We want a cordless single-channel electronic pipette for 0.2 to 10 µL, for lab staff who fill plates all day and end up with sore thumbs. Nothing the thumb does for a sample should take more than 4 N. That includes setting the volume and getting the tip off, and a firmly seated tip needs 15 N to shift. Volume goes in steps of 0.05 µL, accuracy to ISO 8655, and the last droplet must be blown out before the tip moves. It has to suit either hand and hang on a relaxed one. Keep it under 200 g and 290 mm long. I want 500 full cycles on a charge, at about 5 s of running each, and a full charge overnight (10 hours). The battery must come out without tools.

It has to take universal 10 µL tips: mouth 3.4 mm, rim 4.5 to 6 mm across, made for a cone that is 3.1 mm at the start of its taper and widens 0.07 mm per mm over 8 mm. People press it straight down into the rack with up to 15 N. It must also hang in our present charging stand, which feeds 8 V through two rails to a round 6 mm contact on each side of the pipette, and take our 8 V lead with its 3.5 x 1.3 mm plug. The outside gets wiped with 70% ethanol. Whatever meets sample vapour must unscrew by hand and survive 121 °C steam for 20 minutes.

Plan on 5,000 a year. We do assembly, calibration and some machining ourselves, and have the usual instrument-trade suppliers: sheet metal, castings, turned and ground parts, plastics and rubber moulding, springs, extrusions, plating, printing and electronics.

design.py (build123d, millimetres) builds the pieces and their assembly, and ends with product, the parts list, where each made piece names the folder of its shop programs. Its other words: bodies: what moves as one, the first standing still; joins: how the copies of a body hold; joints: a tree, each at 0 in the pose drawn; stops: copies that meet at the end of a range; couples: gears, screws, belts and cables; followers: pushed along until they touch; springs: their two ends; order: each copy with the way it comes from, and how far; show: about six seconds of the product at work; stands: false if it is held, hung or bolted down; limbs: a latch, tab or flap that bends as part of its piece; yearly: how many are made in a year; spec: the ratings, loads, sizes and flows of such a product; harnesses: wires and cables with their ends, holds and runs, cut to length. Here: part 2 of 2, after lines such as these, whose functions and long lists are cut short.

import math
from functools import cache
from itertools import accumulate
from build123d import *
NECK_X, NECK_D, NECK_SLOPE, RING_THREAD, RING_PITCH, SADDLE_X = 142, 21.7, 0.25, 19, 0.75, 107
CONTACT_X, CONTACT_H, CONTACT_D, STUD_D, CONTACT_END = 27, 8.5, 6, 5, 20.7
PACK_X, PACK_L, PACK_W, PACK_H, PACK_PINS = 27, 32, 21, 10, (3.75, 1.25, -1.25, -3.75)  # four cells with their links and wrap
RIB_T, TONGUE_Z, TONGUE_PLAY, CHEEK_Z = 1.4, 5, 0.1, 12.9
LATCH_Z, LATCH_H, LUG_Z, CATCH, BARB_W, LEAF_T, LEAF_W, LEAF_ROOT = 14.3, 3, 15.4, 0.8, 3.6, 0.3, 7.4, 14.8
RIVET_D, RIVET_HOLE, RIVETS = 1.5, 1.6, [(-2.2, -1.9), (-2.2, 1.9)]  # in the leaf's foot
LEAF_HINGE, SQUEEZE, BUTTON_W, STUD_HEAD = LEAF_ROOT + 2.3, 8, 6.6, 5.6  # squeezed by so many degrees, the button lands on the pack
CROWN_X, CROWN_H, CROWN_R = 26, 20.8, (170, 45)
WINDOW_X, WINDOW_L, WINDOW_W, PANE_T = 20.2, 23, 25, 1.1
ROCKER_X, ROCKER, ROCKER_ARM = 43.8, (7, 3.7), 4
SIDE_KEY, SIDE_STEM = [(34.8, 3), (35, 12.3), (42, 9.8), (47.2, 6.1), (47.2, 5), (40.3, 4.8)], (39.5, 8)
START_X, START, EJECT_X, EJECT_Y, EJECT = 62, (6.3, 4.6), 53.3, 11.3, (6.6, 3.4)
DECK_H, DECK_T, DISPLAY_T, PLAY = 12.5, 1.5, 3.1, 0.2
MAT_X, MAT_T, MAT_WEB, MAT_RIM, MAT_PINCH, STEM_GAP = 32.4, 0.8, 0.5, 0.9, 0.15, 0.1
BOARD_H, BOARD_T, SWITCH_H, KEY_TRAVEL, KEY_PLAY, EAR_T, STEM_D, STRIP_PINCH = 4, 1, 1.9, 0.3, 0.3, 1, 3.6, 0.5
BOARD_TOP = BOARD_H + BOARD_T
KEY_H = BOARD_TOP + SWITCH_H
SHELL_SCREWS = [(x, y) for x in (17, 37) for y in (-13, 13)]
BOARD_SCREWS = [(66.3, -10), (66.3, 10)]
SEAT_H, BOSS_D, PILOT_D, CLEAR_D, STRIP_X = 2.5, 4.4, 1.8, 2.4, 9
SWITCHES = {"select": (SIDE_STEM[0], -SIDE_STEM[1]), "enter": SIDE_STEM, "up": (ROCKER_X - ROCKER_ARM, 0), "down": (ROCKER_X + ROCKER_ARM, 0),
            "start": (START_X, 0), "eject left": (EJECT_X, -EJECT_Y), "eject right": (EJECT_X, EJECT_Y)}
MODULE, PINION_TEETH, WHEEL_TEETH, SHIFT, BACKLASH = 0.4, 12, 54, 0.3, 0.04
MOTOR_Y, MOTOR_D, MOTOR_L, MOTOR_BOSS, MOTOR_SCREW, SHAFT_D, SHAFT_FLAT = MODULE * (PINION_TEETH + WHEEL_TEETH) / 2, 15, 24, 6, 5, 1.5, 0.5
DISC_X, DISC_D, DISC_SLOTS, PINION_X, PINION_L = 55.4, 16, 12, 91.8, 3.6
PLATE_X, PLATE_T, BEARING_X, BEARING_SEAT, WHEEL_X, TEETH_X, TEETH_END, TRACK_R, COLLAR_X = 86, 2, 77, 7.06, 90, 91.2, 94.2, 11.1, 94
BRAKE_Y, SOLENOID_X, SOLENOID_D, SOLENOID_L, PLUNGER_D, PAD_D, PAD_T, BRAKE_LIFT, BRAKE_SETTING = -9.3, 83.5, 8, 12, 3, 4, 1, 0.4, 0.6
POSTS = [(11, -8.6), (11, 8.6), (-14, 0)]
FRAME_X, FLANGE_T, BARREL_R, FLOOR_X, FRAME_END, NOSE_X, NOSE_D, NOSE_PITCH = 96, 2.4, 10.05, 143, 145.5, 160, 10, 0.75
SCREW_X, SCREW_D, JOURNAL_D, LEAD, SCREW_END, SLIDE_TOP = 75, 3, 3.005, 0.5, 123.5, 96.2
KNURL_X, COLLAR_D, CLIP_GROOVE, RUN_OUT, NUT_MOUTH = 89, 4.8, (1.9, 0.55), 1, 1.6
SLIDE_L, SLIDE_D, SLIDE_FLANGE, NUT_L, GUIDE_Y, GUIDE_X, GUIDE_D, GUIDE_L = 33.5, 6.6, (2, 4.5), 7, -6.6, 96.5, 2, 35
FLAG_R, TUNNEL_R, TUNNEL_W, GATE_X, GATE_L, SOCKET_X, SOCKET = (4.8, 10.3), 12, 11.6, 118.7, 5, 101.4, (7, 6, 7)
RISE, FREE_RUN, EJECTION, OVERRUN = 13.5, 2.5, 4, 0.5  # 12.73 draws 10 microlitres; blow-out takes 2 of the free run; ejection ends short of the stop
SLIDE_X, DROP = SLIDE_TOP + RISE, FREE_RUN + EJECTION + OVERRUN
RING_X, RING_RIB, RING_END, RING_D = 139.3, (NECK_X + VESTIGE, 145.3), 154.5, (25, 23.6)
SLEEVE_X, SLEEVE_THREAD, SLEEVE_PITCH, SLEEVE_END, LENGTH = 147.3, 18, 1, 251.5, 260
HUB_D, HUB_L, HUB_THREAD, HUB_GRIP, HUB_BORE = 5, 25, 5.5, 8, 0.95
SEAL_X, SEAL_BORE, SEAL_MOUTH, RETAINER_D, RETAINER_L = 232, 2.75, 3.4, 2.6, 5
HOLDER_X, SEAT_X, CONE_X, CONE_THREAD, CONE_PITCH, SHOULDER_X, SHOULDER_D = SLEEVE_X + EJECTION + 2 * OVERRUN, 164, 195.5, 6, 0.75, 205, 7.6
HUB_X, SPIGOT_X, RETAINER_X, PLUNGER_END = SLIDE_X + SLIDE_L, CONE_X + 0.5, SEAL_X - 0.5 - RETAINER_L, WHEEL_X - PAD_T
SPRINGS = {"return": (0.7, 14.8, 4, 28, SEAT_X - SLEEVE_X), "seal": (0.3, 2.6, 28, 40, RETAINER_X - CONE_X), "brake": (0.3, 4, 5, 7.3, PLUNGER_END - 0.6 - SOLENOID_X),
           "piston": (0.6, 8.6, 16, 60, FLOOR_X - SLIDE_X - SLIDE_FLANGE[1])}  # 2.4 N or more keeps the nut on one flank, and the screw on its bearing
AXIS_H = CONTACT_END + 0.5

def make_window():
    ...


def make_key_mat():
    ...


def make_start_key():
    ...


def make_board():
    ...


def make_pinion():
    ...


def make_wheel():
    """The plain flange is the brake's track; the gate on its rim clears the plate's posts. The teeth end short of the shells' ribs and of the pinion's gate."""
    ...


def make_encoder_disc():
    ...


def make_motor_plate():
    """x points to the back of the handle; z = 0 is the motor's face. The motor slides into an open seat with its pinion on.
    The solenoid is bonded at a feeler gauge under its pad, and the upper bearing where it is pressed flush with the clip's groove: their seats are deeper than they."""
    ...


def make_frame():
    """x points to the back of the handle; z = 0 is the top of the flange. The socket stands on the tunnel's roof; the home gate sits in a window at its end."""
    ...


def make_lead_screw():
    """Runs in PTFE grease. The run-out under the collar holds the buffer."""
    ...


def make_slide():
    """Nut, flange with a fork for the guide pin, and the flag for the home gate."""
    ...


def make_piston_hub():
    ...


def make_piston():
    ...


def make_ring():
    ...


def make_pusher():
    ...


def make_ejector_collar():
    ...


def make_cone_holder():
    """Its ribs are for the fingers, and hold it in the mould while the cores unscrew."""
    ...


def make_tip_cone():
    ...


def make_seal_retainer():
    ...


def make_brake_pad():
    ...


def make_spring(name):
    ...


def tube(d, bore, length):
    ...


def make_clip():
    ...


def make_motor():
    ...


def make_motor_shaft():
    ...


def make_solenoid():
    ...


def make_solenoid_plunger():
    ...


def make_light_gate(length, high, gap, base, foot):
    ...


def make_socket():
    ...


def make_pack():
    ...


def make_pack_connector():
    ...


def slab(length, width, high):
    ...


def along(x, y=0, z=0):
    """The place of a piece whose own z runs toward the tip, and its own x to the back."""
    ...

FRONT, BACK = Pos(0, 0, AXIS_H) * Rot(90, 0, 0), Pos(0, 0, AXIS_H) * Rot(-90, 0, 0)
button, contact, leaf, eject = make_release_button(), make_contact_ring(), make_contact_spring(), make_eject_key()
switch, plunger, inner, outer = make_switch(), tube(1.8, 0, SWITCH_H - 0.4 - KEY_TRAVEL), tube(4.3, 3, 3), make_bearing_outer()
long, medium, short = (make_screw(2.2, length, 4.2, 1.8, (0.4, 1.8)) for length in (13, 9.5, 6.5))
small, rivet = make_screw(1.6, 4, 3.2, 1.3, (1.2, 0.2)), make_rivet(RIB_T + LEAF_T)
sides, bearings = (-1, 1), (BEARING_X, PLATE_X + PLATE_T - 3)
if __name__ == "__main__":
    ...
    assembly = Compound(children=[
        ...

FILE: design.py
        FRONT * make_window(),  # Window-1
        FRONT * make_key_mat(),  # Key mat-1
        FRONT * Pos(START_X, 0, KEY_H) * make_start_key(),  # Start key-1
        *[FRONT * Pos(EJECT_X, s * EJECT_Y, KEY_H) * Rot(0, 0, 90 - 90 * s) * eject for s in sides],  # Eject key
        FRONT * Pos(WINDOW_X - 0.6, 0, DECK_H) * slab(24.6, 26.6, DISPLAY_T),  # Display-1
        FRONT * Pos(STRIP_X, 0, BOARD_TOP - STRIP_PINCH) * slab(2, 14, DECK_H - BOARD_TOP + 2 * STRIP_PINCH),  # Display strip-1
        FRONT * Pos(0, 0, BOARD_H) * make_board(),  # Board-1
        *[FRONT * Pos(*p, BOARD_TOP) * switch for p in SWITCHES.values()],  # Switch
        *[FRONT * Pos(*p, BOARD_TOP + 0.4 + KEY_TRAVEL) * plunger for p in SWITCHES.values()],  # Switch plunger
        BACK * Pos(PACK_X, 0, -BOARD_H) * make_pack_connector(),  # Pack connector-1
        BACK * Pos(DISC_X + 0.6, 0, -BOARD_H) * make_light_gate(10, 11.5, 3, 10, 2.5),  # Encoder gate-1
        *[BACK * Pos(*p, -BOARD_H) * short for p in BOARD_SCREWS],  # Short screw
        *[BACK * Pos(*p, SEAT_H) * long for p in SHELL_SCREWS],  # Shell screw
        BACK * Pos(PACK_X, 0, PACK_H) * make_pack(),  # Pack-1
        *[Pos(LEAF_ROOT, CONTACT_H, AXIS_H + s * CHEEK_Z) * Rot(90 - 90 * s, 0, 0) * leaf for s in sides],  # Contact spring
        *[Pos(LEAF_ROOT + x, CONTACT_H + h, AXIS_H + s * (CHEEK_Z + LEAF_T)) * Rot(90 - 90 * s, 0, 0) * rivet for s in sides for x, h in RIVETS],  # Rivet
        *[Pos(CONTACT_X, CONTACT_H, AXIS_H + s * LATCH_Z) * Rot(0, 90 - 90 * s, 0) * button for s in sides],  # Release button
        *[Pos(CONTACT_X, CONTACT_H, AXIS_H + s * (LATCH_Z + LEAF_T)) * Rot(0, 90 - 90 * s, 0) * contact for s in sides],  # Contact ring
        along(PLATE_X) * make_motor_plate(),  # Motor plate-1
        along(PLATE_X, MOTOR_Y) * make_motor(),  # Motor-1
        along(PLATE_X, MOTOR_Y) * make_motor_shaft(),  # Motor shaft-1
        *[along(PLATE_X + PLATE_T, MOTOR_Y, s * MOTOR_SCREW) * small for s in sides],  # Motor screw
        along(PINION_X, MOTOR_Y) * make_pinion(),  # Pinion-1
        along(DISC_X, MOTOR_Y) * make_encoder_disc(),  # Encoder disc-1
        *[along(x) * outer for x in bearings],  # Bearing outer
        *[along(x) * inner for x in bearings],  # Bearing inner
        along(SCREW_X) * make_lead_screw(),  # Lead screw-1
        along(BEARING_X - 0.5) * make_clip(),  # Clip-1
        along(SLIDE_TOP - RUN_OUT / 2) * Torus(1.75, 0.5),  # Buffer-1
        along(WHEEL_X) * make_wheel(),  # Wheel-1
        along(SOLENOID_X, BRAKE_Y) * make_solenoid(),  # Solenoid-1
        along(SOLENOID_X, BRAKE_Y) * make_solenoid_plunger(),  # Solenoid plunger-1
        along(SOLENOID_X, BRAKE_Y) * make_spring("brake"),  # Brake spring-1
        along(PLUNGER_END, BRAKE_Y) * make_brake_pad(),  # Brake pad-1
        along(SLIDE_X) * make_slide(),  # Slide-1
        along(SLIDE_X + SLIDE_FLANGE[1]) * make_spring("piston"),  # Piston spring-1
        along(FRAME_X) * make_frame(),  # Frame-1
        along(GUIDE_X, GUIDE_Y) * tube(GUIDE_D, 0, GUIDE_L),  # Guide pin-1
        *[along(FRAME_X + FLANGE_T, *p) * medium for p in POSTS],  # Frame screw
        along(GATE_X, TUNNEL_R + 1.84) * Rot(0, -90, 0) * Rot(0, 0, 90) * make_light_gate(7.9, 5.7, 2.4, TUNNEL_W, 2),  # Home gate-1
        along(SOCKET_X, TUNNEL_R) * Rot(0, 90, 0) * Rot(0, 0, 90) * make_socket(),  # Socket-1
        along(RING_X) * make_ring(),  # Ring-1
        along(HUB_X) * make_piston_hub(),  # Piston hub-1
        along(HUB_X + HUB_L - HUB_GRIP) * make_piston(),  # Piston-1
        along(FRAME_END) * make_pusher(),  # Pusher-1
        along(SLEEVE_X) * make_spring("return"),  # Return spring-1
        along(HOLDER_X) * make_cone_holder(),  # Cone holder-1
        along(SPIGOT_X) * make_tip_cone(),  # Tip cone-1
        along(CONE_X) * make_spring("seal"),  # Seal spring-1
        along(RETAINER_X) * make_seal_retainer(),  # Seal retainer-1
        along(SEAL_X) * Torus(1, 0.5),  # O-ring-1
        along(SLEEVE_X) * make_ejector_collar(),  # Ejector collar-1
    ])


def at(x, y=0, z=0):
    """A point of the product, from a station and offsets from the axis."""
    return [x, y, z + AXIS_H]


def made(name, material, finish, **more):
    return name, {"folder": name.lower().replace(" ", "_"), "material": material, "finish": finish, **more}


def bought(name, what, **more):
    return name, {"bought": what, **more}


def thread(male, d, pitch, z0, z1):
    return {"male": male, "d": d, "pitch": pitch, "from": [0, 0, z0], "to": [0, 0, z1]}


def joint(name, kind, on, where, axis, span, **more):
    return {"name": name, "type": kind, "on": on, "moves": name, "at": where, "axis": axis, "range": span, **more}


def put(copies, way, travel):
    return {"put": copies.split(", "), "from": way, "travel": travel}


def each(name, *numbers):
    return ", ".join(f"{name}-{k}" for k in numbers)


WHITE, BLUE, BLACK, CREAM = "#eceef0 plastic", "#27439a plastic", "#1c1c1e plastic", "#e6e2d4 plastic"
TIP, HEAD, REAR, FORE, RIGHT, LEFT = [1, 0, 0], [-1, 0, 0], [0, 1, 0], [0, -1, 0], [0, 0, 1], [0, 0, -1]
TURN = 360 / LEAD  # degrees of the lead screw for each mm of the piston
RATIO = WHEEL_TEETH / PINION_TEETH
SIDE_TIP, ROCK = (math.degrees((STEM_GAP + KEY_TRAVEL) / arm) for arm in (SIDE_STEM[0] - MAT_X - RIB_T, ROCKER_ARM))
THREADS = {  # cone holder, tip cone and piston hub unscrew for cleaning as the collar does, but have no joints
    "Ring": [thread(False, RING_THREAD, RING_PITCH, *(x - RING_X for x in RING_RIB))],
    "Frame": [thread(True, RING_THREAD, RING_PITCH, NECK_X - FRAME_X, FRAME_END - FRAME_X), thread(True, NOSE_D, NOSE_PITCH, HOLDER_X - FRAME_X, NOSE_X - FRAME_X)],
    "Cone holder": [thread(False, NOSE_D, NOSE_PITCH, 0, NOSE_X - HOLDER_X), thread(False, CONE_THREAD, CONE_PITCH, CONE_X - HOLDER_X, SHOULDER_X - HOLDER_X)],
    "Tip cone": [thread(True, CONE_THREAD, CONE_PITCH, 0, SHOULDER_X - SPIGOT_X)],
    "Pusher": [thread(True, SLEEVE_THREAD, SLEEVE_PITCH, SLEEVE_X - FRAME_END, SLEEVE_X + 6 - FRAME_END)],
    "Ejector collar": [thread(False, SLEEVE_THREAD, SLEEVE_PITCH, 0, 6.5)],
    "Lead screw": [thread(True, SCREW_D, LEAD, SLIDE_TOP - SCREW_X, SCREW_END - SCREW_X)],
    "Slide": [thread(False, SCREW_D, LEAD, NUT_MOUTH, NUT_L), thread(False, 4, 0.7, SLIDE_L - HUB_THREAD - 0.5, SLIDE_L)],
    "Piston hub": [thread(True, 4, 0.7, -HUB_THREAD, -1.5)]}
MOTOR = "coreless DC motor 15 x 24, double shaft, 4.8 V 2.4 W, 4 ohm, 2.9 N mm rated, 7 N mm at stall"
PIECES = dict([
    made("Front shell", "PC-ABS", WHITE), made("Rear shell", "PC-ABS", WHITE), made("Battery cover", "PC-ABS", WHITE), made("Ring", "PP", WHITE),
    made("Bezel", "ABS", BLUE), made("Window", "PC", "clear"), made("Key mat", "silicone", "#74b9ee plastic"), made("Start key", "ABS", BLUE), made("Eject key", "ABS", WHITE),
    made("Release button", "acetal (POM)", WHITE, set=True), made("Contact ring", "brass C360", "gold"), made("Contact spring", "stainless spring steel 301 full hard", "gold", flexible=True),
    made("Board", "FR4", "#1f6b3a plastic"), made("Motor plate", "PA6-GF30", BLACK), made("Frame", "PA6-GF30", BLACK),
    made("Pinion", "PA6", CREAM), made("Wheel", "acetal (POM)", CREAM), made("Encoder disc", "ABS", BLACK),
    made("Lead screw", "stainless steel 304", "stainless steel"), made("Slide", "acetal (POM)", BLACK), made("Brake pad", "rubber NBR", "black rubber"),
    made("Piston hub", "PEEK", "#b9a98c plastic"), made("Piston", "stainless steel 316", "stainless steel"), made("Pusher", "acetal (POM)", CREAM),
    made("Cone holder", "PVDF", BLACK), made("Tip cone", "PVDF", BLACK), made("Seal retainer", "PTFE", WHITE), made("Ejector collar", "PP", BLUE),
    *[made(f"{name.title()} spring", "stainless steel 304", "stainless steel") for name in SPRINGS],
    bought("Display", "segment LCD 25 x 27 with I2C driver, 3.3 V 0.001 W", finish="#4a483c plastic", material="glass", grams=4),
    bought("Display strip", "elastomeric connector 14 x 8.5 x 2", finish="#d98f9c plastic", material="silicone", grams=0.3),  # drawn at its free height
    *[bought(name, "tactile switch 4.2 x 2.8 x 1.9, 2 N, with its return dome", finish=BLACK, material="PA6", grams=0.03) for name in ("Switch", "Switch plunger")],
    bought("Pack", "NiMH battery pack, 4 cells, 4.8 V 500 mAh, protected, with thermistor, contact pads and solder tabs", finish="#2f7d4a plastic", material="nickel-plated steel", grams=34),
    bought("Pack connector", "spring-pin battery connector, 4 pins, 2 A", finish=BLACK, material="PA6", grams=0.3),  # its pins stand at their working height
    bought("Encoder gate", "slotted light gate, two channels, 3 mm gap", finish=BLACK, material="PA6", grams=0.6), bought("Home gate", "slotted light gate, 2.4 mm gap, with ears and leads", finish=BLACK, material="PA6", grams=0.3),
    bought("Socket", "DC socket 3.5 x 1.3, 1 A, for the 8 V supply", finish=BLACK, material="PA6", grams=0.8),
    bought("Motor", MOTOR, finish="steel", material="steel", grams=17.5,
           threads=[{"male": False, "d": 1.6, "pitch": 0.35, "from": [0, y, 0], "to": [0, y, -3]} for y in (-MOTOR_SCREW, MOTOR_SCREW)]),
    bought("Motor shaft", MOTOR, finish="steel", material="steel", grams=0.5),
    *[bought(name, "tubular pull solenoid 8 x 12, 4.8 V, 10 ohm, pulls 1.6 N at 0.4 mm, holds on 0.12 W", finish="steel", material="steel", grams=g) for name, g in (("Solenoid", 3.5), ("Solenoid plunger", 0.5))],
    bought("Bearing inner", "BEARING 683"), bought("Bearing outer", "BEARING 683"), bought("Clip", "DIN6799 1.9"),
    bought("Guide pin", "ground stainless shaft 2 h6 x 35", finish="stainless steel", material="stainless steel", grams=0.9),
    bought("Rivet", "RIVET 1.5x1.7"), bought("Buffer", "ORING 2.5x1", material="rubber NBR"),
    bought("O-ring", "ORING 1x1", material="rubber FKM"), bought("Shell screw", "TAPPING 2.2x13"), bought("Frame screw", "TAPPING 2.2x9.5"), bought("Short screw", "TAPPING 2.2x6.5"),
    bought("Motor screw", "ISO7045 M1.6x4")])  # set with thread locker
for name, threads in THREADS.items():
    PIECES[name]["threads"] = threads
KEYS = {"start": "Start key-1", "eject left": "Eject key-1", "eject right": "Eject key-2"}
CONTACTS = {"left contact": (1, -1), "right contact": (2, 1)}
HARNESSES = [
    {"name": "Motor and brake", "after": "@drive",
     "ends": {"plug": {"board": "Board-1", "ref": "J2"},
              "motor": {"on": "Motor-1", "by": "solder", "at": at(PLATE_X - MOTOR_L - 1, MOTOR_Y, -5.6), "out": LEFT, "row": REAR, "pitch": 4},
              "coil": {"on": "Solenoid-1", "by": "lead", "at": at(SOLENOID_X - SOLENOID_L + 1.5, BRAKE_Y, -SOLENOID_D / 2), "out": LEFT, "row": TIP, "pitch": 1}},
     "runs": [["plug", 20, at(60, 9, -10.3), "motor"], ["plug", 35, at(62, 5, -10), at(71, 1, -10), at(73, -6, -9), "coil"]],
     "wires": [["MOTOR1", "plug.4", "motor.1", "AWG30 PTFE red", 0.5], ["MOTOR2", "plug.3", "motor.2", "AWG30 PTFE black", 0.5],
               ["VBAT", "plug.2", "coil.1", "AWG30 PTFE yellow", 0.11], ["COIL", "plug.1", "coil.2", "AWG30 PTFE blue", 0.11]]},
    {"name": "Home gate and socket", "after": "@drive",
     "ends": {"plug": {"board": "Board-1", "ref": "J3"},
              "socket": {"on": "Socket-1", "by": "solder", "at": at(SOCKET_X + 1, 15.5, 3.5), "out": RIGHT, "row": TIP, "pitch": 2},
              "gate": {"on": "Home gate-1", "by": "lead", "at": at(GATE_X - 2.5, 13, 2), "out": HEAD, "row": RIGHT, "pitch": 0.9}},
     "holds": {"tape": {"by": "tape", "on": "Motor-1", "at": at(76, MOTOR_Y, 8.5), "along": TIP}, "fork": {"at": at(FRAME_X, 15.8, 7.2), "along": TIP}},
     "runs": [["plug", 28, at(63, 8, 10.3), "tape", 21, at(PLATE_X + 1, 15.4, 8.8), "fork", 9, "socket"], ["fork", 24, at(SADDLE_X, 15, 5.5), "gate"]],
     "wires": [["SOCKET", "plug.1", "socket.1", "AWG30 PTFE red", 0.11], ["GND", "plug.2", "socket.2", "AWG30 PTFE black", 0.11], ["GND", "plug.3", "gate.1", "AWG30 PTFE black", 0.01],
               ["HOME", "plug.4", "gate.2", "AWG30 PTFE white", 0.01], ["HOME_LAMP", "plug.5", "gate.3", "AWG30 PTFE green", 0.01]]}]


def press(act, name, travel, grip, where, switch):
    """A key's stroke: the switch's dome builds up to its click, gives way and bottoms."""  # without the rubber keys' free run
    web = 0.8 * (grip == "Key mat-1")  # what the membrane adds at full travel
    return {"act": act, "joint": name, "from": 0, "to": travel, "grip": grip, "at": where, "hold": "Rear shell-1", "by": [f"dome of the bought switch {switch}"],
            "curve": [[k * travel, dome + k * web] for k, dome in ((0, 0), (0.6, 2.2), (0.85, 1.2), (1, 2.5))], "source": "worked"}


SPEC = {
    "size": [LENGTH, None, None], "grams": 174, "volts": 4.8, "watts": 3,
    "mates": [["Tip cone-1", "tip cone 10"]],
    # Only the disposable tip is wetted; these meet vapour, splashes and steam
    "wetted": ["Tip cone-1", "Piston-1", "O-ring-1", "Seal retainer-1", "Ejector collar-1"], "meets": ["water", "ethanol", "autoclave"], "range_c": [15, 40],
    "work": [{"drive": "motor", "by": "motor", "out": "ejector", "travel": EJECTION, "newtons": 15, "rated": 2.9}],  # the motor's continuous torque; it gives twice that for a tight tip
    "loads": [{"on": "Tip cone-1", "newtons": 15, "way": HEAD, "at": at(LENGTH)}],
    "acts": [
        press("key press: select", "select", SIDE_TIP, "Key mat-1", at(SIDE_STEM[0], -CROWN_H, -SIDE_STEM[1]), 1),
        press("key press: rocker", "rocker", ROCK, "Key mat-1", at(ROCKER_X + 6, -CROWN_H + 0.8), 4),
        press("key press: enter", "enter", SIDE_TIP, "Key mat-1", at(SIDE_STEM[0], -CROWN_H, SIDE_STEM[1]), 2),
        {"act": "tip on", "mate": "tip 10", "from": 0, "to": 7, "grip": "Rear shell-1", "at": at(105, 21.5), "hold": "the tip in its rack", "by": ["the cone's taper in the tip"],
         "curve": [[0, 0], [6.4, 0.3], [7, 10]], "source": "worked"},
        press("key press: start", "start", KEY_TRAVEL, "Start key-1", at(START_X, -21.6), 5),
        *[press(f"key press: eject {side}", f"eject {side}", KEY_TRAVEL, KEYS[f"eject {side}"], at(EJECT_X, -16.3, s * EJECT_Y), k) for side, s, k in (("right", 1, 7), ("left", -1, 6))],
        {"act": "squeeze the pack's catches", "joint": "right contact", "from": 0, "to": SQUEEZE, "grip": "Release button-2", "at": at(CONTACT_X, CONTACT_H, CONTACT_END + 0.5),
         "hold": "Front shell-1", "by": ["Contact spring-2"], "curve": [[0, 1.5], [SQUEEZE, 7.9]], "source": "worked"},
        {"act": "lift", "joint": "pack", "from": 0, "to": 25, "grip": "Battery cover-1", "at": at(CONTACT_X, CONTACT_H + 5.5, 18), "hold": "Front shell-1", "by": ["its weight"],
         "curve": [[0, 0.4], [25, 0.4]], "source": "worked"},
        {"act": "unscrew the ejector collar", "joint": "collar", "from": 0, "to": -6 * 360, "grip": "Ejector collar-1", "at": at(165), "hold": "Rear shell-1", "by": [["Ejector collar-1", "Pusher-1"]],
         "curve": [[0, 200], [-30, 15], [-6 * 360, 10]], "source": "worked"}]}

product = {
    "name": "Single-channel electronic pipette 0.2-10 uL",
    "yearly": 5000,
    "pieces": PIECES,
    "bodies": {
        "handle": ["Front shell-1"], "motor": ["Motor shaft-1", "Pinion-1", "Encoder disc-1"],
        "screw": ["Lead screw-1", "Wheel-1", "Clip-1", "Buffer-1", "Bearing inner-1", "Bearing inner-2"], "piston": ["Slide-1", "Piston hub-1", "Piston-1"],
        "brake": ["Solenoid plunger-1", "Brake pad-1"], "ejector": ["Pusher-1"], "collar": ["Ejector collar-1"],
        "pack": ["Battery cover-1", "Pack-1", *[f"Rivet-{k}" for k in range(1, 5)]],
        **{name: [f"Release button-{k}", f"Contact ring-{k}", f"Contact spring-{k}"] for name, (k, _) in CONTACTS.items()},
        **{name: [copy] for name, copy in KEYS.items()},
        **{f"{name} switch": [f"Switch plunger-{k}"] for k, name in enumerate(SWITCHES, 1)}},
    # The pack is taped into its cover; the contact springs are riveted to the cover, and the pack's tabs soldered to them carry only current.
    # The guide pin's light press aligns it, and retaining compound holds it
    "joins": [
        ["Bezel-1", "Front shell-1", "glue"], ["Window-1", "Bezel-1", "glue"], ["Display-1", "Front shell-1", "glue"], ["Pack-1", "Battery cover-1", "glue"],
        *[[f"Switch-{k}", "Board-1", "solder"] for k in range(1, 8)], ["Pack connector-1", "Board-1", "solder"], ["Encoder gate-1", "Board-1", "solder"],
        *[pair for k in (1, 2) for pair in ([f"Release button-{k}", f"Contact ring-{k}", "stake"], [f"Contact spring-{k}", f"Contact ring-{k}", "solder"],
                                            [f"Contact spring-{k}", "Pack-1", "solder"], [f"Bearing outer-{k}", "Motor plate-1", "glue"], [f"Bearing inner-{k}", "Lead screw-1", "press"])],
        ["Pinion-1", "Motor shaft-1", "glue"], ["Encoder disc-1", "Motor shaft-1", "glue"], ["Wheel-1", "Lead screw-1", "press"], ["Clip-1", "Lead screw-1", "snap"],
        ["Solenoid-1", "Motor plate-1", "glue"], ["Brake pad-1", "Solenoid plunger-1", "glue"], ["Guide pin-1", "Frame-1", "press"], ["Guide pin-1", "Frame-1", "glue"],
        ["Home gate-1", "Frame-1", "glue"], ["Socket-1", "Frame-1", "glue"], ["Piston-1", "Piston hub-1", "press"]],
    "joints": [
        joint("brake", "slide", "handle", at(SOLENOID_X, BRAKE_Y), HEAD, [0, BRAKE_LIFT]),
        joint("motor", "hinge", "handle", at(PLATE_X, MOTOR_Y), TIP, [-RISE * TURN * RATIO, DROP * TURN * RATIO], after={"brake": BRAKE_LIFT}),
        joint("screw", "hinge", "handle", at(PLATE_X), TIP, [-DROP * TURN, RISE * TURN], holds_by=["Brake pad-1", "Wheel-1"]),
        joint("piston", "slide", "handle", at(SLIDE_X), TIP, [-RISE, DROP]),
        joint("ejector", "slide", "handle", at(FRAME_END), TIP, [0, HOLDER_X - SLEEVE_X]),
        joint("collar", "screw", "ejector", at(SLEEVE_X), HEAD, [-6 * 360, 0], pitch=SLEEVE_PITCH, comes_out=True),
        *[joint(name, "hinge", "pack", at(LEAF_HINGE, CONTACT_H, s * (LATCH_Z + LEAF_T / 2)), [0, s, 0], [0, SQUEEZE], flexes=f"Contact spring-{k}")
          for name, (k, s) in CONTACTS.items()],
        # Both release buttons catch, under a lug each
        joint("pack", "slide", "handle", at(PACK_X, PACK_H), REAR, [0, 25], comes_out=True, after={name: SQUEEZE for name in CONTACTS}, holds_by=["Release button-1", "Rear shell-1"]),
        *[joint(name, "slide", "handle", at(SWITCHES[name][0], -KEY_H, SWITCHES[name][1]), REAR, [-KEY_PLAY, KEY_TRAVEL]) for name in KEYS],
        *[joint(f"{name} switch", "slide", "handle", at(x, -BOARD_TOP, z), REAR, [0, KEY_TRAVEL]) for name, (x, z) in SWITCHES.items()]],
    "limbs": [  # the rubber keys also sink on their webs and squash their stems by 0.25
        *[{"name": name, "of": "Key mat-1", "box": [[MAT_X + RIB_T + 0.4, min(4 * s, 12.5 * s), BOARD_TOP], [47.4, max(4 * s, 12.5 * s), 22]], "at": at(MAT_X + RIB_T, -DECK_H - MAT_WEB / 2, 7 * s),
           "axis": RIGHT, "range": [0, SIDE_TIP]} for name, s in (("select", -1), ("enter", 1))],
        {"name": "rocker", "of": "Key mat-1", "box": [[ROCKER_X - ROCKER[0] - 0.2, -3.75, BOARD_TOP + 1], [51, 3.75, 22]], "at": at(ROCKER_X, -DECK_H), "axis": RIGHT, "range": [-ROCK, ROCK]}],
    "couples": [{"follows": "screw", "drive": "motor", "ratio": -1 / RATIO, "between": ["Wheel-1", "Pinion-1"]},
                {"follows": "piston", "drive": "screw", "ratio": -1 / TURN, "between": ["Slide-1", "Lead screw-1"]}],
    "followers": [{"joint": "ejector", "between": ["Pusher-1", "Slide-1"], "toward": -1},
                  *[{"joint": f"{name} switch", "between": [f"Switch plunger-{k}", KEYS.get(name, "Key mat-1")], "toward": -1} for k, name in enumerate(SWITCHES, 1)]],
    "stops": [{"joint": "piston", "at": -RISE, "between": ["Slide-1", "Buffer-1"]}, {"joint": "piston", "at": DROP, "between": ["Slide-1", "Frame-1"]},
              {"joint": "ejector", "at": 0, "between": ["Pusher-1", "Frame-1"]}, {"joint": "ejector", "at": HOLDER_X - SLEEVE_X, "between": ["Pusher-1", "Cone holder-1"]},
              {"joint": "brake", "at": 0, "between": ["Brake pad-1", "Wheel-1"]}, {"joint": "brake", "at": BRAKE_LIFT, "between": ["Solenoid plunger-1", "Solenoid-1"]},
              {"joint": "collar", "at": 0, "between": ["Ejector collar-1", "Pusher-1"]}, {"joint": "pack", "at": 0, "between": ["Battery cover-1", "Rear shell-1"]},
              *[{"joint": name, "at": SQUEEZE, "between": [f"Release button-{k}", "Pack-1"]} for name, (k, _) in CONTACTS.items()],
              *[{"joint": name, "at": -KEY_PLAY, "between": [copy, "Front shell-1"]} for name, copy in KEYS.items()]],
    "springs": [{"copy": "Return spring-1", "from": ["ejector", at(SLEEVE_X)], "to": ["handle", at(SEAT_X)]},
                {"copy": "Piston spring-1", "from": ["piston", at(SLIDE_X + SLIDE_FLANGE[1])], "to": ["handle", at(FLOOR_X)]},
                {"copy": "Brake spring-1", "from": ["handle", at(SOLENOID_X, BRAKE_Y)], "to": ["brake", at(PLUNGER_END - 0.6, BRAKE_Y)]},
                {"copy": "Seal spring-1", "from": ["handle", at(CONE_X)], "to": ["handle", at(RETAINER_X)]}],
    "order": [  # threaded pieces are screwed home, and the barbs spring aside as the pack goes in
        {"put": ["Front shell-1"]}, put("Display-1, Key mat-1", FORE, 20), put("Bezel-1", FORE, 15), put("Window-1", FORE, 8),
        put("Start key-1, Eject key-1, Eject key-2, Display strip-1", REAR, 28),
        {"group": "board", "steps": [{"put": ["Board-1"]}, *[put(f"Switch-{k}, Switch plunger-{k}", FORE, 5) for k in range(1, 8)], put("Pack connector-1, Encoder gate-1", REAR, 5)]},
        put("@board", REAR, 20), put(each("Short screw", 1, 2), REAR, 20),
        {"group": "drive", "steps": [
            {"put": ["Motor plate-1"]},
            {"group": "solenoid", "steps": [{"put": ["Solenoid plunger-1"]}, put("Brake pad-1", TIP, 5), put("Brake spring-1", HEAD, 15), put("Solenoid-1", HEAD, 10)]},
            put("@solenoid", HEAD, 20),
            {"group": "screw", "steps": [{"put": ["Lead screw-1"]}, put("Wheel-1", HEAD, 22), put("Bearing outer-2, Bearing inner-2", HEAD, 15)]},
            put("@screw", TIP, 25), put("Bearing outer-1, Bearing inner-1", HEAD, 8),  # each bearing is pressed by its inner ring, with the anvil under the screw's collar
            put("Clip-1", LEFT, 10), put("Buffer-1", TIP, 30),
            {"group": "motor", "steps": [{"put": ["Motor-1", "Motor shaft-1"]}, put("Pinion-1", TIP, 10), put("Encoder disc-1", HEAD, 8)]},
            put("@motor", REAR, 15), put(each("Motor screw", 1, 2), TIP, 15), put("Slide-1", TIP, 16), put("Piston spring-1", TIP, 32),
            {"group": "frame", "steps": [{"put": ["Frame-1"]}, put("Guide pin-1", HEAD, 38), put("Home gate-1, Socket-1", REAR, 14)]},
            put("@frame", TIP, 50), put(each("Frame screw", 1, 2, 3), TIP, 12)]},
        put("@drive", REAR, 30), put("Rear shell-1", REAR, 35), put(each("Shell screw", 1, 2, 3, 4), REAR, 35), put("Ring-1", TIP, 25),
        {"group": "piston", "steps": [{"put": ["Piston hub-1"]}, put("Piston-1", TIP, 10)]},
        put("@piston", TIP, 25), put("Pusher-1", TIP, 140), put("Return spring-1", TIP, 110),
        {"group": "cone", "steps": [{"put": ["Tip cone-1"]}, put("O-ring-1", HEAD, 40), put("Seal retainer-1", HEAD, 40), put("Seal spring-1", HEAD, 36), put("Cone holder-1", HEAD, 14)]},
        put("@cone", TIP, 105), put("Ejector collar-1", TIP, 118),
        {"group": "pack", "steps": [{"put": ["Battery cover-1"]}, *[step for k, s in CONTACTS.values() for step in (
            {"group": f"contact {k}", "steps": [{"put": [f"Contact spring-{k}"]}, put(f"Contact ring-{k}", [0, 0, s], 10), put(f"Release button-{k}", [0, 0, -s], 15)]},
            put(f"@contact {k}", FORE, 15), put(each("Rivet", 2 * k - 1, 2 * k), [0, 0, s], 8))], put("Pack-1", FORE, 25)]},
        put("@pack", REAR, 30)],
    "harnesses": HARNESSES,
    "spec": SPEC,
    "show": [{"move": {"start": KEY_TRAVEL, "brake": BRAKE_LIFT}, "seconds": 0.4}, {"move": {"motor": -12.73 * TURN * RATIO, "start": 0}, "seconds": 1.4},
             {"move": {"start": KEY_TRAVEL}, "seconds": 0.3}, {"move": {"motor": 2 * TURN * RATIO, "start": 0}, "seconds": 1.5},
             {"move": {"eject right": KEY_TRAVEL}, "seconds": 0.3}, {"move": {"motor": (FREE_RUN + EJECTION) * TURN * RATIO, "eject right": 0}, "seconds": 1},
             {"move": {"motor": 0}, "seconds": 1}, {"move": {"brake": 0}, "seconds": 0.2}],
    "stands": False,
}
